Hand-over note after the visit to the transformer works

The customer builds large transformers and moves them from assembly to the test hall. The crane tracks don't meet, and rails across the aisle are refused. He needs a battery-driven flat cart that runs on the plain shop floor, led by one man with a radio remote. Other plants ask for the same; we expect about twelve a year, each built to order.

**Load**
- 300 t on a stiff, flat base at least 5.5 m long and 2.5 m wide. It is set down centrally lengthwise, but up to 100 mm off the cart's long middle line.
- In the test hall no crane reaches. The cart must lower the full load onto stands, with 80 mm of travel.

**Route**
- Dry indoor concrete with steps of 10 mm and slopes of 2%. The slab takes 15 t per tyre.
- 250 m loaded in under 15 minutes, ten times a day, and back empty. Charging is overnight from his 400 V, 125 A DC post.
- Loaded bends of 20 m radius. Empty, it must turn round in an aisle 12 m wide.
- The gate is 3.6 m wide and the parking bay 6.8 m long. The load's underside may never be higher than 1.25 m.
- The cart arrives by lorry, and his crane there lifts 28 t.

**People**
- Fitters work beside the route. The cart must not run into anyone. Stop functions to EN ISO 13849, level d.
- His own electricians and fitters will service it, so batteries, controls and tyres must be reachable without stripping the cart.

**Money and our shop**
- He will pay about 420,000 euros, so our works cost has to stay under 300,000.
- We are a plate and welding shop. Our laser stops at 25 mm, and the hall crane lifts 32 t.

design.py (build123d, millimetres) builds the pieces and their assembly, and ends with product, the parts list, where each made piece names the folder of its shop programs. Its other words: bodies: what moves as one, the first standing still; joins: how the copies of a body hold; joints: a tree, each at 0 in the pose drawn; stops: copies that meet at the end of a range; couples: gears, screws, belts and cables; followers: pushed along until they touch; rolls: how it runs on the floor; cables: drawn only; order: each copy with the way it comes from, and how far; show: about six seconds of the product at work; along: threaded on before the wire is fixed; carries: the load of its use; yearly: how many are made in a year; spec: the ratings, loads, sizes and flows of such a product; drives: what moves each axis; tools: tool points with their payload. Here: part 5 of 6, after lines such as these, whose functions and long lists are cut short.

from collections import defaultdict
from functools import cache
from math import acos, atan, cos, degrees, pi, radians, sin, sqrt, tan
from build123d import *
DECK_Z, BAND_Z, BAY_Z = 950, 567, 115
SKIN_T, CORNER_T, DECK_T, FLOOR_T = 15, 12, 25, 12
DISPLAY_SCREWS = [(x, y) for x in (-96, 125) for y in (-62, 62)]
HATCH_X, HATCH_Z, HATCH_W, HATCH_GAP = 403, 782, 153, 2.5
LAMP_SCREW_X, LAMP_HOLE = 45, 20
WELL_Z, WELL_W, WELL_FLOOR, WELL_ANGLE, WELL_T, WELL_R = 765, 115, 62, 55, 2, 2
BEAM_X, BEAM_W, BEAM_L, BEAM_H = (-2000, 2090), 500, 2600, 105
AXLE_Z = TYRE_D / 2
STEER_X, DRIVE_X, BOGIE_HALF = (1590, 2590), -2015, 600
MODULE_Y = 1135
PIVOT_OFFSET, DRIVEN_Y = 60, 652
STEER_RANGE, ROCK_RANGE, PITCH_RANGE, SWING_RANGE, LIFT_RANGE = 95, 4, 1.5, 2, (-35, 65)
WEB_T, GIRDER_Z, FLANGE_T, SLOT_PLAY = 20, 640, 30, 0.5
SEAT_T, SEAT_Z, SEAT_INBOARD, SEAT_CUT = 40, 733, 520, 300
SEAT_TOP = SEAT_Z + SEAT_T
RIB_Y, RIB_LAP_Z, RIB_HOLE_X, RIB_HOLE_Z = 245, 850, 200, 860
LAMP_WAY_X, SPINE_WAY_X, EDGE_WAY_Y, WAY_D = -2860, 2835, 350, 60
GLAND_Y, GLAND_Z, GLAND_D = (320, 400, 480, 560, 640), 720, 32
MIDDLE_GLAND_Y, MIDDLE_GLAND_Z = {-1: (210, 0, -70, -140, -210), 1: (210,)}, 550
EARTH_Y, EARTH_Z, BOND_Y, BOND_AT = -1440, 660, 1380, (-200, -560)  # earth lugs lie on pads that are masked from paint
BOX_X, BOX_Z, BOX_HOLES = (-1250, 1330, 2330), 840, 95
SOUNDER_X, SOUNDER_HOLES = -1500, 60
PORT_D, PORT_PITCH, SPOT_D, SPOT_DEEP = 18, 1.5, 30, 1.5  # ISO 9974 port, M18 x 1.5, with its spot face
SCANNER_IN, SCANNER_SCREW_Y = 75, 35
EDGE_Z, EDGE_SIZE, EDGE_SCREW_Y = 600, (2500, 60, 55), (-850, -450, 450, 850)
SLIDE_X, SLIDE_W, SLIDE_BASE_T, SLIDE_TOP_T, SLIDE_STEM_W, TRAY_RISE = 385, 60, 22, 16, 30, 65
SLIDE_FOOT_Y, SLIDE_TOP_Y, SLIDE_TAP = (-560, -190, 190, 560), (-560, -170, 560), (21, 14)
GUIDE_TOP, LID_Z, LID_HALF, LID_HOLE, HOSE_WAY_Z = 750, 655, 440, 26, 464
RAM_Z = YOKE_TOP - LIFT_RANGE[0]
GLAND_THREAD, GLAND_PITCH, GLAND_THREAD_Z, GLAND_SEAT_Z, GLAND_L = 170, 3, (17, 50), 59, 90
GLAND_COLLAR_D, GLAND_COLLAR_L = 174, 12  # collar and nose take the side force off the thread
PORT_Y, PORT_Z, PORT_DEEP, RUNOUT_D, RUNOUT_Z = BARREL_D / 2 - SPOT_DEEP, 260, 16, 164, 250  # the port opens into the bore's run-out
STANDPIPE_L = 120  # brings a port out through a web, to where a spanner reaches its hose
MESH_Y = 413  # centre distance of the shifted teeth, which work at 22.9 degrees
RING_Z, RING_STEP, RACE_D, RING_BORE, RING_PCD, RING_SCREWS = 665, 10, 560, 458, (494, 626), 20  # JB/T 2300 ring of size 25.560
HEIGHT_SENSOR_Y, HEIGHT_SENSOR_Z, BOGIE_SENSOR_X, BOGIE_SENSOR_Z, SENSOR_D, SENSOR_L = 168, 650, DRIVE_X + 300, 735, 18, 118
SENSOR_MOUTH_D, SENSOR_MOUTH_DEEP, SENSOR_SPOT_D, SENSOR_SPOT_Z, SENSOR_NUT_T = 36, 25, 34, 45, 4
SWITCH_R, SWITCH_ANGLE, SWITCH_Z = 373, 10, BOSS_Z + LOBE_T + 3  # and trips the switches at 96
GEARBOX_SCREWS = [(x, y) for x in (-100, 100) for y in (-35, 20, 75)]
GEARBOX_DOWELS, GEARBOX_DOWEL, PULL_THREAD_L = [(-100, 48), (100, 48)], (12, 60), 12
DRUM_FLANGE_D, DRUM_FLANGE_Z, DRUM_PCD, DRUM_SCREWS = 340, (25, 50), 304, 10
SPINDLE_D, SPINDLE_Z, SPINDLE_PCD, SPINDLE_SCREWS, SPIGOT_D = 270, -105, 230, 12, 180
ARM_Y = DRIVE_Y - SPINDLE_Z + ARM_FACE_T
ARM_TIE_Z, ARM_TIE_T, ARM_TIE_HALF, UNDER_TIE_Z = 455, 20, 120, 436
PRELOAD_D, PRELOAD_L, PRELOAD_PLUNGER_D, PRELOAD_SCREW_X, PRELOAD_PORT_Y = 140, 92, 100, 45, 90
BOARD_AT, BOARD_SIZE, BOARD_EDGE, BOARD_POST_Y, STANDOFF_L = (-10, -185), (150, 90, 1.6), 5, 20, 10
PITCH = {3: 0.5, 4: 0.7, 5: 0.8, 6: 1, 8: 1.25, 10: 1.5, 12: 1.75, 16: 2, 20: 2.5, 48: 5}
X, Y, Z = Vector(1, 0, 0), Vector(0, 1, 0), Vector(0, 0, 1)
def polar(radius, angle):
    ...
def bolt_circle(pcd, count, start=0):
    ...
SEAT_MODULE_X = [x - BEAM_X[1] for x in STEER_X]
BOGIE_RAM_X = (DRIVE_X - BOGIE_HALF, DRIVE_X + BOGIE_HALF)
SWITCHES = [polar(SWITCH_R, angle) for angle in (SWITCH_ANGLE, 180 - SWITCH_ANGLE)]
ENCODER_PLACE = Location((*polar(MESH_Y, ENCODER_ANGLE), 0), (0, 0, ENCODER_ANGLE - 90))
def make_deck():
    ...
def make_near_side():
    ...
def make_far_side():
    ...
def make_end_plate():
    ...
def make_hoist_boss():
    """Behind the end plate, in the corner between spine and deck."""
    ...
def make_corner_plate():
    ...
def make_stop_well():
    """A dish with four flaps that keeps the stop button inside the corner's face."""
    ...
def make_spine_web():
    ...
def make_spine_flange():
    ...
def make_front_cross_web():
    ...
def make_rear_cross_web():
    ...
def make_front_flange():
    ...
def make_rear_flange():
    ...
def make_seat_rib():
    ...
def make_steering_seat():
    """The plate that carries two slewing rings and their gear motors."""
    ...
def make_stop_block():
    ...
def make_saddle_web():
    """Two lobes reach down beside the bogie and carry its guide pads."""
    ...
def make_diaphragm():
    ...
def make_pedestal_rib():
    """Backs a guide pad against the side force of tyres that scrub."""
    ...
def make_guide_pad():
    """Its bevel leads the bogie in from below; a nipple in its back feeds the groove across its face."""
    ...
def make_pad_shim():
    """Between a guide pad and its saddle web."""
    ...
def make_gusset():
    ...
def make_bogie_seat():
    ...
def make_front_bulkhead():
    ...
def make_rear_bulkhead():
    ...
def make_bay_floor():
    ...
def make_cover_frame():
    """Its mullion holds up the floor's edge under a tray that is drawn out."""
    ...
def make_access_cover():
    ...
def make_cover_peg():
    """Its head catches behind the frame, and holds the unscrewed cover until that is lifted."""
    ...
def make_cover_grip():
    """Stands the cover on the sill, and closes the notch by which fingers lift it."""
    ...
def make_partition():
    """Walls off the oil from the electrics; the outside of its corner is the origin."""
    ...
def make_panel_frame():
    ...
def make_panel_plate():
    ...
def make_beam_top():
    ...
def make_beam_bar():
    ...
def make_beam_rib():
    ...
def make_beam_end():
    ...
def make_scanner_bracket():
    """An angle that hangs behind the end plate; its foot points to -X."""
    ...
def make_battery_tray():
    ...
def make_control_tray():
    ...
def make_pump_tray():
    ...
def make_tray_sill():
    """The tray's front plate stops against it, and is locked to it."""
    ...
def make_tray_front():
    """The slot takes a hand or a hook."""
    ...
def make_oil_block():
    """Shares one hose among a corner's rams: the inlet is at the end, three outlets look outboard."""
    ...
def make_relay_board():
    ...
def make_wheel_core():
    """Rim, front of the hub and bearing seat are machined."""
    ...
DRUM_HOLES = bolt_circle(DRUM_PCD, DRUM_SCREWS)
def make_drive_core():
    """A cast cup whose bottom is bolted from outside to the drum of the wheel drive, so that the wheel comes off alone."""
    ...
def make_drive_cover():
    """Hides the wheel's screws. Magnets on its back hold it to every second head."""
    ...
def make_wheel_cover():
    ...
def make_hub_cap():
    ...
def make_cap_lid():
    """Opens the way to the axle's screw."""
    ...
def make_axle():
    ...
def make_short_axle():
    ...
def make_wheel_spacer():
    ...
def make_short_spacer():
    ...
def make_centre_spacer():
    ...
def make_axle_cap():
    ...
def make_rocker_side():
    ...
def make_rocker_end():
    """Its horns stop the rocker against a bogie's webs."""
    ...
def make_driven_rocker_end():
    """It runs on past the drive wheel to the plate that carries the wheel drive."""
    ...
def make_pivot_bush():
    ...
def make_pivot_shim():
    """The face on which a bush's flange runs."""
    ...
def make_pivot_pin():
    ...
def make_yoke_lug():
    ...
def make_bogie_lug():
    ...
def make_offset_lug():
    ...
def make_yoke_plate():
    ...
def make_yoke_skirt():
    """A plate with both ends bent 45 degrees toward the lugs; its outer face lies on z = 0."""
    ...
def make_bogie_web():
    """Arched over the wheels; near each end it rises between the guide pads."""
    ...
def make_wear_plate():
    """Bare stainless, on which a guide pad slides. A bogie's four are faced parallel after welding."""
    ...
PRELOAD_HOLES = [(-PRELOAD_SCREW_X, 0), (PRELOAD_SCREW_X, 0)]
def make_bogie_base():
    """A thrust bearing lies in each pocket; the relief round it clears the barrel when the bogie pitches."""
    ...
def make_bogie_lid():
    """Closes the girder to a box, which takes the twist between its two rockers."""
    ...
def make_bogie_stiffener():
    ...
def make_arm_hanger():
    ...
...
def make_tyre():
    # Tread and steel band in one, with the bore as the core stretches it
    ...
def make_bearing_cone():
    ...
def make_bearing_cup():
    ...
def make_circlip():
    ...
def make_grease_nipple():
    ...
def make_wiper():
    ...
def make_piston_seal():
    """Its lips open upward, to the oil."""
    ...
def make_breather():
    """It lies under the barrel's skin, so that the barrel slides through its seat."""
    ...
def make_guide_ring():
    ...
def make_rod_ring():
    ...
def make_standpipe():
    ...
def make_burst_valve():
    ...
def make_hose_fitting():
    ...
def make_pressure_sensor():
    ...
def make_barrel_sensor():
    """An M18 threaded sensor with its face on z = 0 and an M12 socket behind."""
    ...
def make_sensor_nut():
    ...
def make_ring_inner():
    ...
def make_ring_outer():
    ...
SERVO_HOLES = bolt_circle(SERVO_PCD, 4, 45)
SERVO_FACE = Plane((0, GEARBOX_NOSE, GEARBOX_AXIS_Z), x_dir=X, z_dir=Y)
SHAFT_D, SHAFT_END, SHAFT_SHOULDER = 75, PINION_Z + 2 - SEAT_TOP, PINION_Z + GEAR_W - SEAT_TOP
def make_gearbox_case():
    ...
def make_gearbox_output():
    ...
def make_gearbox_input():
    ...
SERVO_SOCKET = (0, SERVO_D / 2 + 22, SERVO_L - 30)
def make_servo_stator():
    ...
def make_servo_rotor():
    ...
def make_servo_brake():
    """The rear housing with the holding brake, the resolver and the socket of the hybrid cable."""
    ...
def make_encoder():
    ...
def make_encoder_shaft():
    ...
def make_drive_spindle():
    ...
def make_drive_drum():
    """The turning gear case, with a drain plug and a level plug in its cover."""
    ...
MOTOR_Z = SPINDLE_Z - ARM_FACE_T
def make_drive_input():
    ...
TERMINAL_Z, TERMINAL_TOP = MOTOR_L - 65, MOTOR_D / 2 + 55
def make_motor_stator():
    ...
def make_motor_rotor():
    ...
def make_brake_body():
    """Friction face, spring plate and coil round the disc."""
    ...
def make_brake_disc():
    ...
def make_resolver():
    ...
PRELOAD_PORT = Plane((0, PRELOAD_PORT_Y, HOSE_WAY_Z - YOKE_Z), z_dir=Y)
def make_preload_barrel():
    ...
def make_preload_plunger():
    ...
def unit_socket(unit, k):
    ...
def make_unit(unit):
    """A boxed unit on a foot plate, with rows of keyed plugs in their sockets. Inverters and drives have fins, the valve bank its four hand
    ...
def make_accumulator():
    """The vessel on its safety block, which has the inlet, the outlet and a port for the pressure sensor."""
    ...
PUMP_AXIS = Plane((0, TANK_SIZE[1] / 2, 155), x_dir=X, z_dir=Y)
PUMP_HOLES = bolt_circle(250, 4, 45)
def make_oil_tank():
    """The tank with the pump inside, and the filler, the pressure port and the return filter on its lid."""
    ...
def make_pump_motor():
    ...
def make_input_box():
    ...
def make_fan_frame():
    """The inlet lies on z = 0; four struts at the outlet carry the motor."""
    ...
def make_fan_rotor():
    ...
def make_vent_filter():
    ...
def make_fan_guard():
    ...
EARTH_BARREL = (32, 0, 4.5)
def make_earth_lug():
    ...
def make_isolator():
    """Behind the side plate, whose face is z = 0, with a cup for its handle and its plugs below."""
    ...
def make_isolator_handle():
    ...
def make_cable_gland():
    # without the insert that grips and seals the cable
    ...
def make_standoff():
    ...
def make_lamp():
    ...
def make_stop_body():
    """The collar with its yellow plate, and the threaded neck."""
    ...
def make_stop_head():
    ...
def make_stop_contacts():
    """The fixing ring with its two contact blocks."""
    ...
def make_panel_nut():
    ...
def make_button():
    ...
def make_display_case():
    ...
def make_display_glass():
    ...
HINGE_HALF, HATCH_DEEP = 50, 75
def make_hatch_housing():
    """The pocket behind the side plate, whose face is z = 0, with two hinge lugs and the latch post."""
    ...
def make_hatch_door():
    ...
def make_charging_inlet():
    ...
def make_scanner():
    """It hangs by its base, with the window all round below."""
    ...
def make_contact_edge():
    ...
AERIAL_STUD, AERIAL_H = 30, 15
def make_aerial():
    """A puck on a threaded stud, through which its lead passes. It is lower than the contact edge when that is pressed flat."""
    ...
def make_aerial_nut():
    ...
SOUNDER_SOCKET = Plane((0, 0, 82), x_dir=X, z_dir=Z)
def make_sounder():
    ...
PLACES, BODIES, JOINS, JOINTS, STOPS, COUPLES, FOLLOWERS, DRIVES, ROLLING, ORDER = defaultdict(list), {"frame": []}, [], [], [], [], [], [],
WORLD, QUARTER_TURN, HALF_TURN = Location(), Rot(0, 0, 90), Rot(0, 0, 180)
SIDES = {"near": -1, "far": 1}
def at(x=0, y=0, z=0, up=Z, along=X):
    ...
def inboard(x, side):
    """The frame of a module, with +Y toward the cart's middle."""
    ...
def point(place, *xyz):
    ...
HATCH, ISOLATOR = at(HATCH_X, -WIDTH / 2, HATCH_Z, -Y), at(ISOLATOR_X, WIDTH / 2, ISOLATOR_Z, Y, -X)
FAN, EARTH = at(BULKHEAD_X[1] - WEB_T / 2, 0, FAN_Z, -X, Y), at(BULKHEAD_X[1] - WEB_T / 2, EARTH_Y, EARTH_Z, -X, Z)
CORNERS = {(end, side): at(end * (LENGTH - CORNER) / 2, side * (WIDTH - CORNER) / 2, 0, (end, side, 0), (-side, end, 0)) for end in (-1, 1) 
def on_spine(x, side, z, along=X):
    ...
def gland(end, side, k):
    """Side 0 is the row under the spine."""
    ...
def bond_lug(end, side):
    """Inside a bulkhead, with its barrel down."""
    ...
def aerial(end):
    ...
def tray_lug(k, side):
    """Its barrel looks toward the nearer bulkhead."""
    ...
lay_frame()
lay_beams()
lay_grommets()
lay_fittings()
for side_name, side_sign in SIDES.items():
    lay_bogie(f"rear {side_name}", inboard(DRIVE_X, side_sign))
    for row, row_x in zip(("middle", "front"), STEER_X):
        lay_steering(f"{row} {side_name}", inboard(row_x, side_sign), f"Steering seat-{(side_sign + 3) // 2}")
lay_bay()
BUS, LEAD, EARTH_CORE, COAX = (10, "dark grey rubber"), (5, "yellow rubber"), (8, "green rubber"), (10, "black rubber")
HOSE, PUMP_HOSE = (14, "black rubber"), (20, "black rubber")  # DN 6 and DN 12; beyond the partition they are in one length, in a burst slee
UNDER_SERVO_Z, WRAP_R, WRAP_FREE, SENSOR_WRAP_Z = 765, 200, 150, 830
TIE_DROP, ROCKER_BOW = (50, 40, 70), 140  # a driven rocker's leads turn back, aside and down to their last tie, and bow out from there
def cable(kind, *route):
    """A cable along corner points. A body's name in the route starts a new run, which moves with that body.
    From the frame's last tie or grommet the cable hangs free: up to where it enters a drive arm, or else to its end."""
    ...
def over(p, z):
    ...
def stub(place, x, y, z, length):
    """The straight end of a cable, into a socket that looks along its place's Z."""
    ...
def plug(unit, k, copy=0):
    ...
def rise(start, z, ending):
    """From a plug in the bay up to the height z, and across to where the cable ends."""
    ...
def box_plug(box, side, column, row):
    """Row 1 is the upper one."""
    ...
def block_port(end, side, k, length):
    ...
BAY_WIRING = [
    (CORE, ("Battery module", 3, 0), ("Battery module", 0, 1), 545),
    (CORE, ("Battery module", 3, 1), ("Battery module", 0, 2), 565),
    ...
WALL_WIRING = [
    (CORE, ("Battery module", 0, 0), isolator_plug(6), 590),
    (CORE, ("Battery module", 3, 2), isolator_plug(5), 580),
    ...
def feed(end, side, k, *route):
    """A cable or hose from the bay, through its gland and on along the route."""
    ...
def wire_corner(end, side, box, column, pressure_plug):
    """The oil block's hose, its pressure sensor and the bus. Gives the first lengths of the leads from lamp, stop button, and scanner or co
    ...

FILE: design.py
def wire_rear(name, side):
    spot = lambda x, y, z: (x, side * y, z)
    way_z, over_wheel, valve_y = RAM_Z + PORT_Z, GIRDER_Z - 10, MODULE_Y - PRELOAD_PORT_Y - STANDPIPE_L - 42
    lamp, stop, guard = wire_corner(-1, side, 0, 3, (1, -1))
    for k, x, y, glanded in ((2, -1300, 280, -25), (3, -1380, 350, 25)):  # resolver and brake; motor
        end = spot(DRIVE_X + glanded, MODULE_Y - ARM_Y - TERMINAL_Z - 85, AXLE_Z + TERMINAL_TOP - 25)
        feed(-1, side, k, spot(x, GLAND_Y[k], GLAND_Z), spot(x - 200, y + 100, over_wheel), spot(DRIVE_X + 250, y, over_wheel), spot(DRIVE_X + 250, y, over_wheel - 95),
             f"{name} swing", spot(end[0] + 90, y, end[2]), spot(end[0], y, end[2]), end)
    valves = [[spot(x, y, way_z) for y in (MODULE_Y - 400, MODULE_Y - PORT_Y - STANDPIPE_L - 42)] for x in BOGIE_RAM_X]
    cable(HOSE, *(port := block_port(-1, side, 0, 80)), over((DRIVE_X - 300, port[1][1]), GLAND_Z), *valves[0])
    cable(HOSE, *block_port(-1, side, 2, 60), *valves[1])
    feed(-1, side, 4, spot(-1680, GLAND_Y[4], GLAND_Z), spot(-1680, GLAND_Y[4], GLAND_Z - 115), spot(-1680, 500, GLAND_Z - 115), f"{name} lift",
         spot(DRIVE_X + 100, 410, UNDER_TIE_Z), *(spot(DRIVE_X, y, UNDER_TIE_Z) for y in (410, valve_y - 95)),
         *(spot(DRIVE_X, y, HOSE_WAY_Z) for y in (valve_y - 35, valve_y)))
    for start, lane, column, row in ((lamp, 500, 1, 1), (stop, 520, 2, 1), (guard, 480, 0, -1)):
        saddle = [] if start is guard else [spot(LAMP_WAY_X + lane - 510, y, way_z) for y in (MODULE_Y + 240, 640)]
        socket = box_plug(0, side, column, row)
        cable(LEAD, *start, *saddle, spot(DRIVE_X - 600, lane, GLAND_Z), spot(DRIVE_X + 150, lane, GLAND_Z), spot(DRIVE_X + 400, lane, socket[0][2]),
              spot(socket[0][0], lane, socket[0][2]), socket[1])
    top, socket = spot(BOGIE_SENSOR_X, MODULE_Y, BOGIE_SENSOR_Z + SENSOR_L), box_plug(0, side, 0, 1)
    cable(LEAD, top, over(top, way_z), spot(BOGIE_SENSOR_X, 450, way_z), spot(socket[0][0], 450, way_z), *socket)
    start, socket = stub(on_spine(SOUNDER_X, side, BOX_Z) * Location(SOUNDER_SOCKET), 0, 0, 0, 60)[::-1], box_plug(0, side, 2, -1)
    cable(LEAD, *start, (socket[0][0], *start[1][1:]), *socket)


def wire_middle():
    """Under the spine: the motors of the driven rockers, and the two aerials.
    A motor's leads have the slack for a bogie that hangs at the end of its stroke, with the rocker on its stop."""
    for name, side, leads in (("near", -1, ((4, 25, 100), (3, -25, 170))), ("far", 1, ((1, 25, 100), (2, -25, 170)))):  # resolver and brake; motor
        for k, glanded, y in leads:
            x, z = DRIVE_X + side * BOGIE_HALF + glanded, AXLE_Z + TERMINAL_TOP - 25
            end = x, side * (MODULE_Y - DRIVEN_Y + MOTOR_Z - TERMINAL_Z - 85), z
            back = [(DRIVE_X + 400, MIDDLE_GLAND_Y[-1][k], MIDDLE_GLAND_Z), (DRIVE_X + 50, y, MIDDLE_GLAND_Z), (DRIVE_X - 100, y, MIDDLE_GLAND_Z)]
            run, bow = back if side < 0 else [point(gland(-1, 0, k), 0, 0, 100)], -side * (y + ROCKER_BOW)
            tie = [v - drop for v, drop in zip(run[-1], (TIE_DROP[0], side * TIE_DROP[1], TIE_DROP[2]))]
            feed(-1, 0, k, *run, tie, f"rear {name} rock 1", (x + 90, bow, z), (x, bow, z), end)
    for end in (-1, 1):
        feed(end, 0, 0, (end * 2300, MIDDLE_GLAND_Y[end][0], MIDDLE_GLAND_Z), *stub(aerial(end), 0, 0, -AERIAL_STUD, -350))

def wire_module(row, name, side, corner_leads):
    """Points are given from the module's axis: u along the cart, v toward its middle."""
    box, module = row + 1, inboard(STEER_X[row], side)
    spot = lambda u, v, z: (STEER_X[row] + u, side * (MODULE_Y - v), z)
    rib = lambda hand, u, z, v=RIB_Y: [spot(hand * RIB_HOLE_X + u, v + step, RIB_HOLE_Z + z) for step in (-40, 40)]

    def to_box(start, column, level, lane):
        """Leads from the far side of the gear motor pass under it."""
        socket = box_plug(box, side, column, level)
        x, y, z = start[-1]
        if x < STEER_X[row]:
            return [*start, *socket]
        down = [(x, side * 620, z)] if abs(y) > 700 else []
        return [*start, *down, (x, side * lane, UNDER_SERVO_Z), (socket[0][0], side * lane, UNDER_SERVO_Z), *socket]

    def wrap(hand, u, z_in, z):
        """In through a rib and three quarters round the barrel, with a free length that gives for the steering."""
        turns = [polar(WRAP_R, -angle) for angle in (WRAP_FREE - 5, WRAP_FREE + 10, WRAP_FREE + 55)] + [(-85, WRAP_R + 5)]
        return [rib(hand, u, z_in)[1], spot(hand * RIB_HOLE_X + u, 0, RIB_HOLE_Z + z_in), f"{name} steer", *(spot(hand * a, b, z) for a, b in turns)]

    socket = point(module * Pos(0, MESH_Y, SEAT_TOP) * Location(SERVO_FACE), *SERVO_SOCKET)
    below = over(socket, GLAND_Z - 40)
    feed(1, side, 2 + row, (socket[0] - 260, side * GLAND_Y[2 + row], GLAND_Z), (socket[0] - 110, *below[1:]), below, socket)
    hand, port = 1 - 2 * row, block_port(1, side, 2 - 2 * row, 150)
    ahead = [(BEAM_X[1] + 180, port[1][1], GLAND_Z)] * row
    cable(HOSE, *port, *ahead, spot(hand * RIB_HOLE_X + 8, 500, RIB_HOLE_Z + 14), *wrap(hand, 8, 14, RAM_Z + PORT_Z),
          *(spot(0, v, RAM_Z + PORT_Z) for v in (WRAP_R + 5, PORT_Y + 42)))
    cable(LEAD, *box_plug(box, side, 1, 1)[::-1], *wrap(-1, 0, -20, SENSOR_WRAP_Z), spot(0, HEIGHT_SENSOR_Y, SENSOR_WRAP_Z), spot(0, HEIGHT_SENSOR_Y, HEIGHT_SENSOR_Z + SENSOR_L))
    for hand, u, z, column in ((-1, -18, -4, 0), (1, 0, -20, 3)):
        top = spot(hand * SWITCHES[0][0], SWITCHES[0][1], SWITCH_Z + SENSOR_L)
        cable(LEAD, *to_box([top, over(top, RIB_HOLE_Z + z), *rib(hand, u, z)], column, -hand, 530))
    top = point(module * ENCODER_PLACE, 0, 0, SEAT_Z + 74)
    cable(LEAD, *to_box([top, over(top, top[2] + 21)], 3, 1, 550))
    if row == 0:
        out, into = box_plug(1, side, 1, -1), box_plug(2, side, 0, -1)
        cable(BUS, out[1], *((x, side * 440, z) for x, z in (out[0][::2], (out[0][0], GLAND_Z), (into[0][0], GLAND_Z), into[0][::2])), into[1])
    else:
        lamp, stop, guard = corner_leads
        for start, u, level, lane in ((lamp, -12, 1, 510), (stop, 12, -1, 490)):
            across = [spot(RIB_HOLE_X + 90 + u, v, RIB_HOLE_Z + 8) for v in (-130, 130)]
            cable(LEAD, *to_box([*start, *rib(1, u, 8, -RIB_Y), *across, *rib(1, u, 8)], 2, level, lane))
        cable(LEAD, *to_box(guard, 1, -1, 450))


for wire_kind, one_end, other_end, lane_z in BAY_WIRING:
    cable(wire_kind, *rise(plug(*one_end), lane_z, [plug(*other_end)]))
for wire_kind, one_end, wall_end, lane_z in WALL_WIRING:
    cable(wire_kind, *rise(plug(*one_end), lane_z, wall_end))
lug_end, inlet_earth = point(EARTH, *EARTH_BARREL), point(HATCH, 45, 0, -SKIN_T - HATCH_DEEP)
cable(EARTH_CORE, lug_end, over(lug_end, HATCH_Z), (inlet_earth[0], EARTH_Y, HATCH_Z), inlet_earth)
for cart_end, cart_side in CORNERS:
    lug_end = point(bond_lug(cart_end, cart_side), *EARTH_BARREL)
    tray_end = stub(tray_lug(int(cart_end > 0), cart_side) * at(*EARTH_BARREL, X, Y), 0, 0, 0, 40)
    cable(EARTH_CORE, *rise(lug_end, lug_end[2] - 40, tray_end))
wire_middle()
for side_name, side_sign in SIDES.items():
    wire_rear(f"rear {side_name}", side_sign)
    front_leads = wire_corner(1, side_sign, 1, 0, (2, 1))
    for row_number, row in enumerate(("middle", "front")):
        wire_module(row_number, f"{row} {side_name}", side_sign, front_leads)


if __name__ == "__main__":
    assembly = Compound(children=[
        *[place * make_deck() for place in PLACES["Deck"]],  # Deck
        *[place * make_spine_web() for place in PLACES["Spine web"]],  # Spine web
        *[place * make_seat_rib() for place in PLACES["Seat rib"]],  # Seat rib
        *[place * make_saddle_web() for place in PLACES["Saddle web"]],  # Saddle web
        *[place * make_front_cross_web() for place in PLACES["Front cross web"]],  # Front cross web
        *[place * make_rear_cross_web() for place in PLACES["Rear cross web"]],  # Rear cross web
        *[place * make_diaphragm() for place in PLACES["Diaphragm"]],  # Diaphragm
        *[place * make_gusset() for place in PLACES["Gusset"]],  # Gusset
        *[place * make_pedestal_rib() for place in PLACES["Pedestal rib"]],  # Pedestal rib
        *[place * make_bogie_seat() for place in PLACES["Bogie seat"]],  # Bogie seat
        *[place * make_steering_seat() for place in PLACES["Steering seat"]],  # Steering seat
        *[place * make_stop_block() for place in PLACES["Stop block"]],  # Stop block
        *[place * make_front_flange() for place in PLACES["Front flange"]],  # Front flange
        *[place * make_rear_flange() for place in PLACES["Rear flange"]],  # Rear flange
        *[place * make_rear_bulkhead() for place in PLACES["Rear bulkhead"]],  # Rear bulkhead
        *[place * make_front_bulkhead() for place in PLACES["Front bulkhead"]],  # Front bulkhead
        *[place * make_spine_flange() for place in PLACES["Spine flange"]],  # Spine flange
        *[place * make_bay_floor() for place in PLACES["Bay floor"]],  # Bay floor
        *[place * make_partition() for place in PLACES["Partition"]],  # Partition
        *[place * make_tray_sill() for place in PLACES["Tray sill"]],  # Tray sill
        *[place * make_hoist_boss() for place in PLACES["Hoist boss"]],  # Hoist boss
        *[place * make_end_plate() for place in PLACES["End plate"]],  # End plate
        *[place * make_scanner_bracket() for place in PLACES["Scanner bracket"]],  # Scanner bracket
        *[place * make_near_side() for place in PLACES["Near side"]],  # Near side
        *[place * make_cover_frame() for place in PLACES["Cover frame"]],  # Cover frame
        *[place * make_far_side() for place in PLACES["Far side"]],  # Far side
        *[place * make_panel_frame() for place in PLACES["Panel frame"]],  # Panel frame
        *[place * make_corner_plate() for place in PLACES["Corner plate"]],  # Corner plate
        *[place * make_stop_well() for place in PLACES["Stop well"]],  # Stop well
        *[place * make_dowel(20, 50) for place in PLACES["Dowel"]],  # Dowel
        *[place * make_beam_top() for place in PLACES["Beam top"]],  # Beam top
        *[place * make_beam_rib() for place in PLACES["Beam rib"]],  # Beam rib
        *[place * make_beam_bar() for place in PLACES["Beam bar"]],  # Beam bar
        *[place * make_beam_end() for place in PLACES["Beam end"]],  # Beam end
        *[place * make_rib_grommet() for place in PLACES["Rib grommet"]],  # Rib grommet
        *[place * make_saddle_grommet() for place in PLACES["Saddle grommet"]],  # Saddle grommet
        *[place * make_edge_trim() for place in PLACES["Edge trim"]],  # Edge trim
        *[place * make_rib_trim() for place in PLACES["Rib trim"]],  # Rib trim
        *[place * make_saddle_trim() for place in PLACES["Saddle trim"]],  # Saddle trim
        *[place * make_input_box() for place in PLACES["Input box"]],  # Input box
        *[place * make_sounder() for place in PLACES["Sounder"]],  # Sounder
        *[place * make_oil_block() for place in PLACES["Oil block"]],  # Oil block
        *[place * make_hose_fitting() for place in PLACES["Hose fitting"]],  # Hose fitting
        *[place * make_pressure_sensor() for place in PLACES["Pressure sensor"]],  # Pressure sensor
        *[place * make_cable_gland() for place in PLACES["Cable gland"]],  # Cable gland
        *[place * make_lamp() for place in PLACES["Lamp"]],  # Lamp
        *[place * make_stop_body() for place in PLACES["Stop button"]],  # Stop button
        *[place * make_stop_head() for place in PLACES["Stop button head"]],  # Stop button head
        *[place * make_stop_contacts() for place in PLACES["Stop contacts"]],  # Stop contacts
        *[place * make_scanner() for place in PLACES["Scanner"]],  # Scanner
        *[place * make_contact_edge() for place in PLACES["Contact edge"]],  # Contact edge
        *[place * make_aerial() for place in PLACES["Aerial"]],  # Aerial
        *[place * make_aerial_nut() for place in PLACES["Aerial nut"]],  # Aerial nut
        *[place * make_hatch_housing() for place in PLACES["Hatch housing"]],  # Hatch housing
        *[place * make_hatch_door() for place in PLACES["Hatch door"]],  # Hatch door
        *[place * make_charging_inlet() for place in PLACES["Charging inlet"]],  # Charging inlet
        *[place * make_isolator() for place in PLACES["Isolator"]],  # Isolator
        *[place * make_isolator_handle() for place in PLACES["Isolator handle"]],  # Isolator handle
        *[place * make_fan_frame() for place in PLACES["Fan frame"]],  # Fan frame
        *[place * make_fan_rotor() for place in PLACES["Fan rotor"]],  # Fan rotor
        *[place * make_fan_guard() for place in PLACES["Fan guard"]],  # Fan guard
        *[place * make_vent_filter() for place in PLACES["Vent filter"]],  # Vent filter
        *[place * make_earth_lug() for place in PLACES["Earth lug"]],  # Earth lug
        *[place * make_panel_gasket() for place in PLACES["Panel gasket"]],  # Panel gasket
        *[place * make_panel_washer() for place in PLACES["Panel washer"]],  # Panel washer
        *[place * make_panel_plate() for place in PLACES["Panel plate"]],  # Panel plate
        *[place * make_display_case() for place in PLACES["Display case"]],  # Display case
        *[place * make_display_glass() for place in PLACES["Display glass"]],  # Display glass
        *[place * make_button() for place in PLACES["Red button"]],  # Red button
        *[place * make_button() for place in PLACES["White button"]],  # White button
        *[place * make_panel_nut() for place in PLACES["Button nut"]],  # Button nut
        *[place * make_guide_pad() for place in PLACES["Guide pad"]],  # Guide pad
        *[place * make_pad_shim() for place in PLACES["Pad shim"]],  # Pad shim
        *[place * make_ram_gland() for place in PLACES["Ram gland"]],  # Ram gland
        *[place * make_wiper() for place in PLACES["Wiper"]],  # Wiper
        *[place * make_rod_ring() for place in PLACES["Rod ring"]],  # Rod ring
        *[place * make_rear_piston() for place in PLACES["Rear piston"]],  # Rear piston
        *[place * make_guide_ring() for place in PLACES["Guide ring"]],  # Guide ring
        *[place * make_piston_seal() for place in PLACES["Piston seal"]],  # Piston seal
        *[place * make_rear_barrel() for place in PLACES["Rear barrel"]],  # Rear barrel
        *[place * make_standpipe() for place in PLACES["Standpipe"]],  # Standpipe
        *[place * make_burst_valve() for place in PLACES["Burst valve"]],  # Burst valve
        *[place * make_breather() for place in PLACES["Breather"]],  # Breather
        *[place * make_barrel_sensor() for place in PLACES["Height sensor"]],  # Height sensor
        *[place * make_sensor_nut() for place in PLACES["Sensor nut"]],  # Sensor nut
        *[place * make_bogie_base() for place in PLACES["Bogie base"]],  # Bogie base
        *[place * make_bogie_lug() for place in PLACES["Bogie lug"]],  # Bogie lug
        *[place * make_offset_lug() for place in PLACES["Offset lug"]],  # Offset lug
        *[place * make_bogie_stiffener() for place in PLACES["Bogie stiffener"]],  # Bogie stiffener
        *[place * make_bogie_web() for place in PLACES["Bogie web"]],  # Bogie web
        *[place * make_wear_plate() for place in PLACES["Wear plate"]],  # Wear plate
        *[place * make_bogie_lid() for place in PLACES["Bogie lid"]],  # Bogie lid
        *[place * make_arm_hanger() for place in PLACES["Arm hanger"]],  # Arm hanger
        *[place * make_hanger_tie() for place in PLACES["Hanger tie"]],  # Hanger tie
        *[place * make_preload_barrel() for place in PLACES["Preload barrel"]],  # Preload barrel
        *[place * make_preload_plunger() for place in PLACES["Preload plunger"]],  # Preload plunger
        *[place * make_ball_washer() for place in PLACES["Ball washer"]],  # Ball washer
        *[place * make_seat_washer() for place in PLACES["Seat washer"]],  # Seat washer
        *[place * make_keeper() for place in PLACES["Keeper"]],  # Keeper
        *[place * make_rocker_end() for place in PLACES["Rocker end"]],  # Rocker end
        *[place * make_driven_rocker_end() for place in PLACES["Driven rocker end"]],  # Driven rocker end
        *[place * make_rocker_face() for place in PLACES["Rocker face"]],  # Rocker face
        *[place * make_rocker_side() for place in PLACES["Rocker side"]],  # Rocker side
        *[place * make_pivot_bush() for place in PLACES["Pivot bush"]],  # Pivot bush
        *[place * make_wheel_core() for place in PLACES["Wheel core"]],  # Wheel core
        *[place * make_tyre() for place in PLACES["Tyre"]],  # Tyre
        *[place * make_bearing_cup() for place in PLACES["Bearing cup"]],  # Bearing cup
        *[place * make_bearing_cone() for place in PLACES["Bearing cone"]],  # Bearing cone
        *[place * make_circlip() for place in PLACES["Circlip"]],  # Circlip
        *[place * make_centre_spacer() for place in PLACES["Centre spacer"]],  # Centre spacer
        *[place * make_wheel_spacer() for place in PLACES["Wheel spacer"]],  # Wheel spacer
        *[place * make_short_spacer() for place in PLACES["Short spacer"]],  # Short spacer
        *[place * make_axle() for place in PLACES["Axle"]],  # Axle
        *[place * make_short_axle() for place in PLACES["Short axle"]],  # Short axle
        *[place * make_axle_cap() for place in PLACES["Axle cap"]],  # Axle cap
        *[place * make_hub_cap() for place in PLACES["Hub cap"]],  # Hub cap
        *[place * make_cap_lid() for place in PLACES["Cap lid"]],  # Cap lid
        *[place * make_wheel_cover() for place in PLACES["Wheel cover"]],  # Wheel cover
        *[place * make_pivot_pin() for place in PLACES["Pivot pin"]],  # Pivot pin
        *[place * make_pivot_shim() for place in PLACES["Pivot shim"]],  # Pivot shim
        *[place * make_grease_nipple() for place in PLACES["Grease nipple"]],  # Grease nipple
        *[place * make_drive_core() for place in PLACES["Drive core"]],  # Drive core
        *[place * make_drive_cover() for place in PLACES["Drive cover"]],  # Drive cover
        *[place * make_magnet() for place in PLACES["Cover magnet"]],  # Cover magnet
        *[place * make_drive_spindle() for place in PLACES["Drive spindle"]],  # Drive spindle
        *[place * make_drive_drum() for place in PLACES["Drive drum"]],  # Drive drum
        *[place * make_drive_input() for place in PLACES["Drive input"]],  # Drive input
        *[place * make_arm_face() for place in PLACES["Arm face"]],  # Arm face
        *[place * make_arm_cheek() for place in PLACES["Arm cheek"]],  # Arm cheek
        *[place * make_arm_floor() for place in PLACES["Arm floor"]],  # Arm floor
        *[place * make_arm_bridge() for place in PLACES["Arm bridge"]],  # Arm bridge
        *[place * make_arm_tie() for place in PLACES["Arm tie"]],  # Arm tie
        *[place * make_motor_stator() for place in PLACES["Motor stator"]],  # Motor stator
        *[place * make_motor_rotor() for place in PLACES["Motor rotor"]],  # Motor rotor
        *[place * make_brake_body() for place in PLACES["Brake body"]],  # Brake body
        *[place * make_brake_disc() for place in PLACES["Brake disc"]],  # Brake disc
        *[place * make_resolver() for place in PLACES["Resolver"]],  # Resolver
        *[place * make_gearbox_case() for place in PLACES["Gearbox case"]],  # Gearbox case
        *[place * make_gearbox_output() for place in PLACES["Gearbox output"]],  # Gearbox output
        *[place * make_gearbox_input() for place in PLACES["Gearbox input"]],  # Gearbox input
        *[place * make_pull_dowel() for place in PLACES["Gearbox dowel"]],  # Gearbox dowel
        *[place * make_servo_stator() for place in PLACES["Servo stator"]],  # Servo stator
        *[place * make_servo_rotor() for place in PLACES["Servo rotor"]],  # Servo rotor
        *[place * make_servo_brake() for place in PLACES["Servo brake"]],  # Servo brake
        *[place * make_ring_inner() for place in PLACES["Slewing ring inner"]],  # Slewing ring inner
        *[place * make_ring_outer() for place in PLACES["Slewing ring outer"]],  # Slewing ring outer
        *[place * make_pinion() for place in PLACES["Pinion"]],  # Pinion
        *[place * make_pinion_washer() for place in PLACES["Pinion washer"]],  # Pinion washer
        *[place * make_encoder() for place in PLACES["Encoder"]],  # Encoder
        *[place * make_encoder_shaft() for place in PLACES["Encoder shaft"]],  # Encoder shaft
        *[place * make_encoder_gear() for place in PLACES["Encoder gear"]],  # Encoder gear
        *[place * make_set_screw() for place in PLACES["Set screw"]],  # Set screw
        *[place * make_barrel_sensor() for place in PLACES["Limit switch"]],  # Limit switch
        *[place * make_front_piston() for place in PLACES["Front piston"]],  # Front piston
        *[place * make_front_barrel() for place in PLACES["Front barrel"]],  # Front barrel
        *[place * make_turntable() for place in PLACES["Turntable"]],  # Turntable
        *[place * make_post_bush() for place in PLACES["Post bush"]],  # Post bush
        *[place * make_yoke_plate() for place in PLACES["Yoke plate"]],  # Yoke plate
        *[place * make_yoke_lug() for place in PLACES["Yoke lug"]],  # Yoke lug
        *[place * make_yoke_skirt() for place in PLACES["Yoke skirt"]],  # Yoke skirt
        *[place * make_guide_post() for place in PLACES["Guide post"]],  # Guide post
        *[place * make_gear_guard() for place in PLACES["Gear guard"]],  # Gear guard
        *[place * make_control_tray() for place in PLACES["Control tray"]],  # Control tray
        *[place * make_unit("Inverter") for place in PLACES["Inverter"]],  # Inverter
        *[place * make_unit("Steering drive") for place in PLACES["Steering drive"]],  # Steering drive
        *[place * make_unit("Bus block") for place in PLACES["Bus block"]],  # Bus block
        *[place * make_unit("Battery block") for place in PLACES["Battery block"]],  # Battery block
        *[place * make_unit("Converter") for place in PLACES["Converter"]],  # Converter
        *[place * make_unit("Fuse block") for place in PLACES["Fuse block"]],  # Fuse block
        *[place * make_unit("Contactor") for place in PLACES["Contactor"]],  # Contactor
        *[place * make_unit("Main fuse") for place in PLACES["Main fuse"]],  # Main fuse
        *[place * make_unit("Vehicle controller") for place in PLACES["Vehicle controller"]],  # Vehicle controller
        *[place * make_unit("Safety controller") for place in PLACES["Safety controller"]],  # Safety controller
        *[place * make_unit("Charge controller") for place in PLACES["Charge controller"]],  # Charge controller
        *[place * make_unit("Radio receiver") for place in PLACES["Radio receiver"]],  # Radio receiver
        *[place * make_unit("Brake release") for place in PLACES["Brake release"]],  # Brake release
        *[place * make_standoff() for place in PLACES["Standoff"]],  # Standoff
        *[place * make_relay_board() for place in PLACES["Relay board"]],  # Relay board
        *[place * make_pump_tray() for place in PLACES["Pump tray"]],  # Pump tray
        *[place * make_unit("Valve bank") for place in PLACES["Valve bank"]],  # Valve bank
        *[place * make_accumulator() for place in PLACES["Accumulator"]],  # Accumulator
        *[place * make_oil_tank() for place in PLACES["Oil tank"]],  # Oil tank
        *[place * make_pump_motor() for place in PLACES["Pump motor"]],  # Pump motor
        *[place * make_battery_tray() for place in PLACES["Battery tray"]],  # Battery tray
        *[place * make_tray_front() for place in PLACES["Tray front"]],  # Tray front
        *[place * make_slide_base() for place in PLACES["Slide base"]],  # Slide base
        *[place * make_slide_top() for place in PLACES["Slide top"]],  # Slide top
        *[place * make_unit("Battery module") for place in PLACES["Battery module"]],  # Battery module
        *[place * make_cover_gasket() for place in PLACES["Cover gasket"]],  # Cover gasket
        *[place * make_cover_washer() for place in PLACES["Cover washer"]],  # Cover washer
        *[place * make_access_cover() for place in PLACES["Access cover"]],  # Access cover
        *[place * make_cover_peg() for place in PLACES["Cover peg"]],  # Cover peg
        *[place * make_cover_grip() for place in PLACES["Cover grip"]],  # Cover grip
        *[place * make_button_screw(5, 12) for place in PLACES["Button screw M5x12"]],  # Button screw M5x12
        *[place * make_button_screw(10, 16) for place in PLACES["Button screw M10x16"]],  # Button screw M10x16
        *[place * make_cap_screw(4, 8) for place in PLACES["Screw M4x8"]],  # Screw M4x8
        *[place * make_cap_screw(4, 10) for place in PLACES["Screw M4x10"]],  # Screw M4x10
        *[place * make_cap_screw(4, 16) for place in PLACES["Screw M4x16"]],  # Screw M4x16
        *[place * make_cap_screw(4, 45) for place in PLACES["Screw M4x45"]],  # Screw M4x45
        *[place * make_cap_screw(5, 10) for place in PLACES["Screw M5x10"]],  # Screw M5x10
        *[place * make_cap_screw(5, 16) for place in PLACES["Screw M5x16"]],  # Screw M5x16
        *[place * make_cap_screw(6, 12) for place in PLACES["Screw M6x12"]],  # Screw M6x12
        *[place * make_cap_screw(6, 16) for place in PLACES["Screw M6x16"]],  # Screw M6x16
        *[place * make_cap_screw(6, 20) for place in PLACES["Screw M6x20"]],  # Screw M6x20
        *[place * make_cap_screw(6, 25) for place in PLACES["Screw M6x25"]],  # Screw M6x25
        *[place * make_cap_screw(8, 10) for place in PLACES["Screw M8x10"]],  # Screw M8x10
        *[place * make_cap_screw(8, 16) for place in PLACES["Screw M8x16"]],  # Screw M8x16
        *[place * make_cap_screw(8, 20) for place in PLACES["Screw M8x20"]],  # Screw M8x20
        *[place * make_cap_screw(8, 25) for place in PLACES["Screw M8x25"]],  # Screw M8x25
        *[place * make_cap_screw(8, 55) for place in PLACES["Screw M8x55"]],  # Screw M8x55
        *[place * make_cap_screw(10, 20) for place in PLACES["Screw M10x20"]],  # Screw M10x20
        *[place * make_cap_screw(10, 25) for place in PLACES["Screw M10x25"]],  # Screw M10x25
        *[place * make_cap_screw(12, 35) for place in PLACES["Screw M12x35"]],  # Screw M12x35
        *[place * make_cap_screw(12, 45) for place in PLACES["Screw M12x45"]],  # Screw M12x45
        *[place * make_cap_screw(12, 60) for place in PLACES["Screw M12x60"]],  # Screw M12x60
        *[place * make_cap_screw(12, 80) for place in PLACES["Screw M12x80"]],  # Screw M12x80
        *[place * make_cap_screw(16, 45) for place in PLACES["Screw M16x45"]],  # Screw M16x45
        *[place * make_cap_screw(16, 50) for place in PLACES["Screw M16x50"]],  # Screw M16x50
        *[place * make_cap_screw(16, 60) for place in PLACES["Screw M16x60"]],  # Screw M16x60
        *[place * make_cap_screw(16, 70) for place in PLACES["Screw M16x70"]],  # Screw M16x70
        *[place * make_cap_screw(16, 90) for place in PLACES["Screw M16x90"]],  # Screw M16x90
        *[place * make_cap_screw(20, 60) for place in PLACES["Screw M20x60"]],  # Screw M20x60
        *[place * make_sunk_screw(10, 30) for place in PLACES["Sunk screw M10x30"]],  # Sunk screw M10x30
    ])

ORANGE, DECK_GREY, BEAM_GREY, DARK = "#fa7a2c paint", "#66686a paint", "#4b4c4e paint", "#333436 paint"
S355, S235, DC01, C45, CRMO = "structural steel S355", "mild steel S235", "steel DC01", "steel C45", "alloy steel 42CrMo4"
IRON, BRONZE = "ductile iron", "phosphor bronze"
SCREW_NORMS = {"Screw": "ISO4762", "Sunk screw": "ISO10642", "Button screw": "ISO7380"}


def made(material, finish, *names, **more):
    return {name: {"folder": name.lower().replace(" ", "_"), "material": material, "finish": finish, **more} for name in names}


def bought(name, material, finish, grams, *threads, **more):
    return {"bought": name, "material": material, "finish": finish, "grams": grams, **({"threads": [t for ts in threads for t in ts]} if threads else {}), **more}


def nut_threads(d, holes, z0, z1, place=WORLD, pitch=None):
    return [{"male": False, "d": d, "pitch": pitch or PITCH[d], "from": point(place, x, y, z0), "to": point(place, x, y, z1)} for x, y in holes]


def threaded(d, pitch, z0, z1, male=True):
    return [{"male": male, "d": d, "pitch": pitch, "from": [0, 0, z0], "to": [0, 0, z1]}]


HUB_BEARING = "sealed double taper roller hub bearing 90 x 140 x 80, static 540 kN"
SLEWING_RING = "sealed four-point slewing bearing 25.560, gear to order: 68 teeth, module 10, profile shift 0.4, flanks and roots induction hardened to 55 HRC"
GEARBOX = "right-angle planetary gearbox 336:1, 5000 N m, with splined shaft and dowel holes"
SERVO = "servo motor 3.8 kW, 12 N m, 3000 rpm, with 24 V brake and resolver"
ENCODER = "absolute multi-turn encoder 58 mm, CANopen, 24 V"
WHEEL_DRIVE = "planetary wheel drive gearbox 235:1, 24 kN m, with taper bearings and face seal"
MOTOR = "traction servo motor 22 kW, 70 N m, 3000 rpm, with 24 V 125 N m spring brake and resolver"
PRELOAD = "single-acting low-height hydraulic cylinder 100 x 40, 350 bar"
STOP_BUTTON = "emergency stop button 22 mm, 40 mm head, twist release, 2 NC, with yellow plate"
DISPLAY = "7 inch touch display 24 V 8 W, CAN, IP65, with brass inserts"
CHARGER = "DC charging inlet 400 V 125 A with pilot contacts and plug lock, in a flush hatch with push latch and friction hinge"
POWER_PACK = "hydraulic power pack 15 kW, 29 l/min, 260 bar, 45 l tank with return filter"
THRUST_BEARING = "spherical plain thrust bearing GX 45, 45 x 120 x 36.5, static 2200 kN"
MAIN_SWITCH = "two-pole battery isolator switch 500 V DC 315 A, with a flush lockable handle and a fused auxiliary outlet"
SLIDE = "heavy three-member telescopic ball slide 60 x 65 x 1200, stroke 1230, 400 kg, with end stops"
BAY_FAN = "axial fan 120 x 120 x 38, 24 V 11 W, 290 m3/h"


def ride(travel, row=None, pitch=0):
    bump = {"lift": LIFT_RANGE[0], "rock": ROCK_RANGE, "swing": -SWING_RANGE}
    words = {j["name"]: j["name"].split() for j in JOINTS if " " in j["name"]}
    moves = {name: bump[part] * (first == row) for name, (first, _, part, *more) in words.items() if part in bump and "wheel" not in more}
    for lift in (j["name"] for j in JOINTS if j["type"] == "turn-slide"):
        moves.update({f"{lift}.slide": moves.pop(lift) + bool(pitch) * LIFT_RANGE[0] / 2, f"{lift}.turn": pitch})
    return {"move": {"roll": travel, **moves}, "seconds": 0.6, "steady": True}


def steer(centre_y, seconds):
    """Sets the front modules for a turn about a point on the drive wheels' axis."""
    return {"move": {f"{row} {name} steer": round(degrees(atan((x - DRIVE_X) / (centre_y - side * MODULE_Y))), 1)
                     for row, x in zip(("middle", "front"), STEER_X) for name, side in SIDES.items()}, "seconds": seconds}


product = {
    "name": "Z1 300 t trackless transfer cart",
    "yearly": 12,
    "pieces": {
        **made(S355, ORANGE, "Near side", "Far side", "End plate", "Corner plate", "Bay floor", "Cover frame", "Panel frame"),
        **made(DC01, ORANGE, "Stop well", "Access cover", "Panel plate"),
        **made(S355, DECK_GREY, "Deck"),
        **made(S355, BEAM_GREY, "Beam top", "Beam bar", "Beam rib", "Beam end"),
        **made(S355, DARK, "Spine web", "Spine flange", "Front cross web", "Rear cross web", "Front flange", "Rear flange", "Seat rib",
               "Stop block", "Saddle web", "Diaphragm", "Gusset", "Pedestal rib", "Front bulkhead", "Rear bulkhead",
               "Rocker side", "Rocker end", "Yoke plate", "Yoke lug", "Yoke skirt", "Bogie web", "Bogie base", "Bogie lug", "Bogie lid",
               "Bogie stiffener", "Arm hanger", "Hanger tie", "Arm face", "Arm cheek", "Arm bridge", "Arm floor",
               "Arm tie", "Hoist boss", "Driven rocker end", "Rocker face", "Offset lug"),

        **made(S355, DARK, "Steering seat", threads=nut_threads(SENSOR_D, [(module + x, y) for module in SEAT_MODULE_X for x, y in SWITCHES], 0, SEAT_T, pitch=1)),
        **made(S355, DARK, "Bogie seat", threads=nut_threads(SENSOR_D, [(BOGIE_SENSOR_X, 0)], 0, SEAT_T, pitch=1)),
        **made(IRON, DARK, "Turntable", threads=nut_threads(SENSOR_D, [(0, HEIGHT_SENSOR_Y)], SENSOR_MOUTH_DEEP, SENSOR_SPOT_Z, pitch=1)),
        **made(IRON, DARK, "Front barrel", "Rear barrel", threads=threaded(GLAND_THREAD, GLAND_PITCH, GLAND_COLLAR_L + 2, GLAND_THREAD_Z[1], male=False)),
        **made(IRON, "blackened steel", "Ram gland", threads=threaded(GLAND_THREAD, GLAND_PITCH, *GLAND_THREAD_Z)),
        **made(S235, DARK, "Scanner bracket", "Partition", "Tray sill"),
        **made(S235, ORANGE, "Cover peg", "Cover grip"),
        **made("stainless steel 304", "stainless steel", "Wear plate", "Pivot shim", "Pad shim"),
        **made(DC01, DARK, "Gear guard"),
        **made(S235, "zinc steel", "Battery tray", "Control tray", "Pump tray", "Tray front"),
        **made(IRON, DARK, "Wheel core", "Drive core"),
        **made("aluminium 5052-H32", DARK, "Wheel cover", "Drive cover"),
        **made("aluminium 6061-T6", DARK, "Cap lid"),
        **made(S355, DARK, "Hub cap"),
        **made(S355, "zinc steel", "Oil block"),
        **made(CRMO, "steel", "Axle", "Short axle"),
        **made(CRMO, DARK, "Pivot pin"),
        **made(CRMO, "chrome", "Guide post"),
        **made(C45, "chrome", "Front piston", "Rear piston"),
        **made(S355, "blackened steel", "Wheel spacer", "Short spacer", "Centre spacer"),
        **made(C45, "blackened steel", "Axle cap", "Pinion washer", "Keeper"),
        **made(BRONZE, "bronze", "Pivot bush", "Guide pad"),
        **made("case-hardening steel 16MnCr5", "steel", "Pinion"),
        **made("acetal (POM)", "white plastic", "Encoder gear"),
        **made("FR4", "green plastic", "Relay board"),
        "Tyre": bought("antistatic polyurethane press-on tyre 500 x 190 on a 430 steel band, 95 Shore A", "polyurethane", "#eadbc8 plastic", 25000),
        "Bearing cone": bought(HUB_BEARING, "bearing steel 100Cr6", "steel", 2200),
        "Bearing cup": bought(HUB_BEARING, "bearing steel 100Cr6", "steel", 2300),
        "Circlip": bought("bore circlip DIN 472 140 x 4, groove 144 x 4.15", "spring steel", "blackened spring steel", 115),
        "Ball washer": bought(THRUST_BEARING, "bearing steel 100Cr6", "steel", 1150),
        "Seat washer": bought(THRUST_BEARING, "bearing steel 100Cr6", "steel", 1100),
        "Dowel": {"bought": "ISO2338 20x50"},
        "Gearbox dowel": bought("pull dowel ISO 8735 12 m6 x 60, hardened, with M6 thread and air flat", "steel", "steel", 50, nut_threads(6, [(0, 0)], 0, PULL_THREAD_L)),
        "Cover magnet": {"bought": "MAGNET 20x4"},
        "Post bush": bought("wrapped bronze flanged bush 70 x 75 x 40 with graphite pockets", BRONZE, "bronze", 230),
        "Slide base": bought(SLIDE, "steel", "zinc steel", 15000, nut_threads(10, SLIDE_FOOT_HOLES, 0, SLIDE_TAP[0])),
        "Slide top": bought(SLIDE, "steel", "zinc steel", 11000, nut_threads(8, SLIDE_TOP_HOLES, TRAY_RISE, TRAY_RISE - SLIDE_TAP[1])),
        "Set screw": {"bought": "ISO4026 M4x10"},
        "Cover washer": {"bought": "ISO7089 M10"},
        "Panel washer": {"bought": "ISO7089 M5"},
        "Cover gasket": bought("self-adhesive EPDM foam tape 8 x 3", "foam", "black rubber", 10),
        "Panel gasket": bought("self-adhesive EPDM foam tape 5 x 1.5", "foam", "black rubber", 1),
        "Rib grommet": bought("open grommet for a hole of 60 in 20 mm plate", "rubber EPDM", "black rubber", 28),
        "Saddle grommet": bought("open grommet for a hole of 44 in 25 mm plate", "rubber EPDM", "black rubber", 23),
        "Edge trim": bought("edge protection grommet strip for 20 mm plate", "rubber EPDM", "black rubber", 100),
        "Rib trim": bought("edge protection grommet strip for 20 mm plate", "rubber EPDM", "black rubber", 85),
        "Saddle trim": bought("edge protection grommet strip for 25 mm plate", "rubber EPDM", "black rubber", 70),
        "Grease nipple": bought("straight cone-head greaser M10x1, 15 long", "zinc steel", "zinc steel", 6, threaded(10, 1, -5.5, 0)),
        "Piston seal": bought("hydraulic piston seal 160 x 148 x 11, polyurethane u-cup, 400 bar", "TPU", "blue plastic", 30),
        "Wiper": bought("rod wiper 140 x 152 x 8, NBR", "rubber NBR", "black rubber", 20),
        "Guide ring": bought("split piston guide strip 160 x 50 x 1.5, fabric-reinforced resin", "phenolic laminate", "brown plastic", 50, flexible=True),
        "Rod ring": bought("split rod guide strip 140 x 30 x 1.5, fabric-reinforced resin with PTFE", "phenolic laminate", "brown plastic", 26, flexible=True),
        "Standpipe": bought("hydraulic port extension M18x1.5, 120 long, 400 bar", "steel", "zinc steel", 420, threaded(PORT_D, PORT_PITCH, -12, 0),
                            threaded(PORT_D, PORT_PITCH, STANDPIPE_L - 14, STANDPIPE_L, male=False)),
        "Breather": bought("flush sintered breather plug M10x1, hexagon socket, with a locking coat on its thread", "brass", "brass", 4, threaded(10, 1, -8, 0)),
        "Burst valve": bought("hose burst valve M18x1.5 with swivel outlet, 350 bar", "steel", "zinc steel", 140, threaded(PORT_D, PORT_PITCH, -11, 0)),
        "Hose fitting": bought("hydraulic adaptor M18x1.5, 400 bar", "steel", "zinc steel", 70, threaded(PORT_D, PORT_PITCH, -12, 0)),
        "Pressure sensor": bought("pressure sensor 400 bar, 24 V, M18x1.5", "stainless steel 304", "stainless steel", 130, threaded(PORT_D, PORT_PITCH, -12, 0)),
        "Limit switch": bought("inductive limit switch M18x1, 24 V", "brass", "chrome", 110, threaded(SENSOR_D, 1, 0, 105)),
        "Height sensor": bought("ultrasonic distance sensor M18x1, 20 to 300 mm, 24 V", "brass", "chrome", 110, threaded(SENSOR_D, 1, 0, 105)),
        "Sensor nut": bought("lock nut M18x1, 24 across flats", "brass", "chrome", 8, threaded(SENSOR_D, 1, 0, SENSOR_NUT_T, male=False)),
        "Slewing ring inner": bought(SLEWING_RING, CRMO, "blackened steel", 38000),
        "Slewing ring outer": bought(SLEWING_RING, CRMO, "blackened steel", 49500, nut_threads(16, bolt_circle(RING_PCD[1], RING_SCREWS), 0, 36)),
        "Gearbox case": bought(GEARBOX, "cast iron", "#c8321e paint", 45000, nut_threads(16, GEARBOX_SCREWS, 0, 26), nut_threads(8, SERVO_HOLES, 0, -18, Location(SERVO_FACE))),
        "Gearbox output": bought(GEARBOX, "steel", "steel", 5000, nut_threads(16, [(0, 0)], SHAFT_END, SHAFT_END + 36)),
        "Gearbox input": bought(GEARBOX, "steel", "steel", 800),
        "Servo stator": bought(SERVO, "aluminium", "black paint", 8600),
        "Servo rotor": bought(SERVO, "steel", "steel", 4000),
        "Servo brake": bought(SERVO, "steel", "black paint", 2300),
        "Encoder": bought(ENCODER, "aluminium", "aluminium", 400),
        "Encoder shaft": bought(ENCODER, "stainless steel 304", "stainless steel", 45),
        "Drive spindle": bought(WHEEL_DRIVE, IRON, DARK, 36000, nut_threads(16, bolt_circle(SPINDLE_PCD, SPINDLE_SCREWS), SPINDLE_Z, SPINDLE_Z + 32)),
        "Drive drum": bought(WHEEL_DRIVE, IRON, DARK, 78000, nut_threads(16, DRUM_HOLES, *DRUM_FLANGE_Z)),
        "Drive input": bought(WHEEL_DRIVE, "steel", "steel", 4000),
        "Motor stator": bought(MOTOR, "aluminium", "black paint", 58000),
        "Motor rotor": bought(MOTOR, "steel", "steel", 27000),
        "Brake body": bought(MOTOR, "steel", "zinc steel", 16000),
        "Brake disc": bought(MOTOR, "steel", "blackened steel", 1500),
        "Resolver": bought(MOTOR, "aluminium", "aluminium", 900),
        "Preload barrel": bought(PRELOAD, "steel", "yellow paint", 7000, nut_threads(12, PRELOAD_HOLES, 0, -23),
                                 nut_threads(PORT_D, [(0, 0)], 0, -14, Location(PRELOAD_PORT), PORT_PITCH)),
        "Preload plunger": bought(PRELOAD, "steel", "chrome", 4200),
        "Inverter": bought("book-format servo inverter 400 V DC, 80 A, 130 A peak, with two-channel safe torque off, 24 V input and brake output", "aluminium", "aluminium", 9000),
        "Steering drive": bought("dual servo drive 400 V DC, 2 x 16 A, 2 x 40 A peak, with two-channel safe torque off, 24 V input and brake outputs", "aluminium", "aluminium", 3200),
        "Bus block": bought("fused DC distribution block 500 V 250 A", "PA6-GF30 V0", "grey plastic", 2500),
        "Battery block": bought("DC junction block 500 V 250 A, with charge fuse, precharge and insulation monitor", "PA6-GF30 V0", "grey plastic", 2500),
        "Fuse block": bought("fused distribution block 24 V 40 A, seven ways", "PA6-GF30 V0", "grey plastic", 450),
        "Brake release": bought("brake release unit 24 V 15 A, four change-over channels, with a socket for an outside supply and its hold-to-run switch", "PC V0", "red plastic", 900),
        "Converter": bought("DC converter 307 V to 24 V 40 A", "aluminium", "aluminium", 2900),
        "Contactor": bought("DC contactor 900 V 350 A, 24 V coil, with mirror contact", "PBT-GF30 V0", "black plastic", 600),
        "Main fuse": bought("fuse 500 V DC 250 A in its holder", "PBT-GF30 V0", "white plastic", 500),
        "Isolator": bought(MAIN_SWITCH, "PA6-GF30 V0", "yellow plastic", 2400),
        "Isolator handle": bought(MAIN_SWITCH, "PA6-GF30", "red plastic", 90),
        "Fan frame": bought(BAY_FAN, "PBT-GF30 V0", "black plastic", 220),
        "Fan rotor": bought(BAY_FAN, "PBT-GF30 V0", "black plastic", 110),
        "Fan guard": bought("finger guard grille 125 x 125, for a 120 mm opening", "zinc steel", "zinc steel", 75),
        "Vent filter": bought("vent grille 125 x 125 with filter mat, for a 120 mm opening", "ABS V0", "black plastic", 60),
        "Earth lug": bought("earth ring terminal 25 mm2, M8", "copper", "tin", 12),
        "Vehicle controller": bought("mobile PLC 24 V with four CAN ports and valve outputs", "aluminium", "black paint", 1300),
        "Safety controller": bought("safety controller 24 V, PL e, with safe CAN", "PC V0", "yellow plastic", 600),
        "Charge controller": bought("DC charge controller 24 V, with pilot, plug lock and contactor outputs, CAN", "aluminium", "black paint", 600),
        "Radio receiver": bought("radio remote receiver 24 V with stop channel and two aerial sockets", "PC", "dark grey plastic", 500),
        "Aerial": bought("puck aerial 433 MHz, 15 high, M16 stud, IP67", "ASA", "black plastic", 110, threaded(16, 1.5, -AERIAL_STUD, 0)),
        "Aerial nut": bought("lock nut M16x1.5, 22 across flats", "brass", "chrome", 8, threaded(16, 1.5, 0, 5, male=False)),
        "Sounder": bought("travel warning sounder 24 V 5 W, 100 dB, IP67", "PA6", "black plastic", 350),
        "Valve bank": bought("five-section proportional valve bank 24 V, with check, relief, cross-over and hand lowering valves, and two throttled accumulator drain valves that open without current", "steel", "blue paint", 32000),
        "Accumulator": bought("diaphragm accumulator 3.5 l, 250 bar, on its safety block with relief and drain valves", "steel", "black paint", 17000,
                              nut_threads(PORT_D, [(0, 0)], 0, -14, Pos(*unit_socket("Accumulator", 2)), PORT_PITCH)),
        "Battery module": bought("LiFePO4 battery module 102 V 150 Ah with fuse, BMS protection and thermistors", "steel", "green paint", 115000),
        "Oil tank": bought(POWER_PACK, "steel", "blue paint", 85000, nut_threads(12, PUMP_HOLES, 0, -23, Location(PUMP_AXIS))),
        "Pump motor": bought(POWER_PACK, "aluminium", "dark grey paint", 62000),
        "Input box": bought("safe CAN input and output box 24 V, 8 x M12, IP67", "PA6", "yellow plastic", 450),
        "Cable gland": bought("brass cable gland M32 x 1.5 with reducing insert, cable 9 to 22 mm, IP68", "brass", "chrome", 110, threaded(32, 1.5, -14, 0)),
        "Standoff": bought("male-female hexagon standoff M4 x 10 + 6, 7 across flats, brass", "brass", "brass", 3, threaded(4, 0.7, -6, 0), nut_threads(4, [(0, 0)], STANDOFF_L, 2)),
        "Lamp": bought("LED corner lamp 24 V 4 W, IP67, with brass inserts", "PC", "#ffe810 plastic", 160, nut_threads(4, [(-LAMP_SCREW_X, 0), (LAMP_SCREW_X, 0)], 0, 6)),
        "Stop button": bought(STOP_BUTTON, "PA6", "yellow plastic", 20, threaded(22, 1.5, -13, -0.5)),
        "Stop button head": bought(STOP_BUTTON, "PA6", "red plastic", 14),
        "Stop contacts": bought(STOP_BUTTON, "PA6", "grey plastic", 32, threaded(22, 1.5, -14, -WELL_T, male=False)),
        "Red button": bought("push button 22 mm, flush, 1 NC, 24 V", "PA6", "red plastic", 25, threaded(22, 1.5, -24, 0)),
        "White button": bought("push button 22 mm, flush, 1 NO, 24 V", "PA6", "white plastic", 25, threaded(22, 1.5, -24, 0)),
        "Button nut": bought("panel nut M22 x 1.5", "PA6", "grey plastic", 4, threaded(22, 1.5, -6, 0, male=False)),
        "Display case": bought(DISPLAY, "PC-ABS", "#2a2c2f plastic", 900, nut_threads(4, DISPLAY_SCREWS, 0, 6)),
        "Display glass": bought(DISPLAY, "glass", "#1f4a9c plastic", 70),
        "Hatch housing": bought(CHARGER, "PA6-GF30", "black plastic", 700),
        "Hatch door": bought(CHARGER, "aluminium", ORANGE, 190),
        "Charging inlet": bought(CHARGER, "PA6-GF30 V0", "black plastic", 600),
        "Scanner": bought("safety laser scanner 275 degrees, 5.5 m, 24 V 7 W", "aluminium", "yellow paint", 1150, nut_threads(6, [(0, -SCANNER_SCREW_Y), (0, SCANNER_SCREW_Y)], 0, -13)),
        "Contact edge": bought("safety contact edge 2500 mm on its rail, 55 high with 35 of overtravel, 8k2", "aluminium", "black rubber", 4200, nut_threads(6, [(y, 0) for y in EDGE_SCREW_Y], 0, 12)),
        # Cap screws are 12.9 and torqued; every screw gets threadlocker, since the cart shakes.
        **{name: {"bought": f"{SCREW_NORMS[name.rpartition(' ')[0]]} {name.rpartition(' ')[2]}", "finish": "blackened steel"}
           for name in PLACES if name.rpartition(" ")[0] in SCREW_NORMS},
    },
    "bodies": BODIES,
    "joins": JOINS,
    "joints": JOINTS,
    "stops": STOPS,
    "couples": COUPLES,
    "followers": FOLLOWERS,
    "drives": DRIVES,
    "rolls": {"along": [1, 0, 0], "wheels": ROLLING},
    "tools": [{"on": "Deck-1", "at": [sum(BEAM_X) / 2, 0, DECK_Z + BEAM_H], "payload_kg": 300000}],
    "carries": [{"on": ["Beam top-1", "Beam top-2"], "newtons": 2943000}],
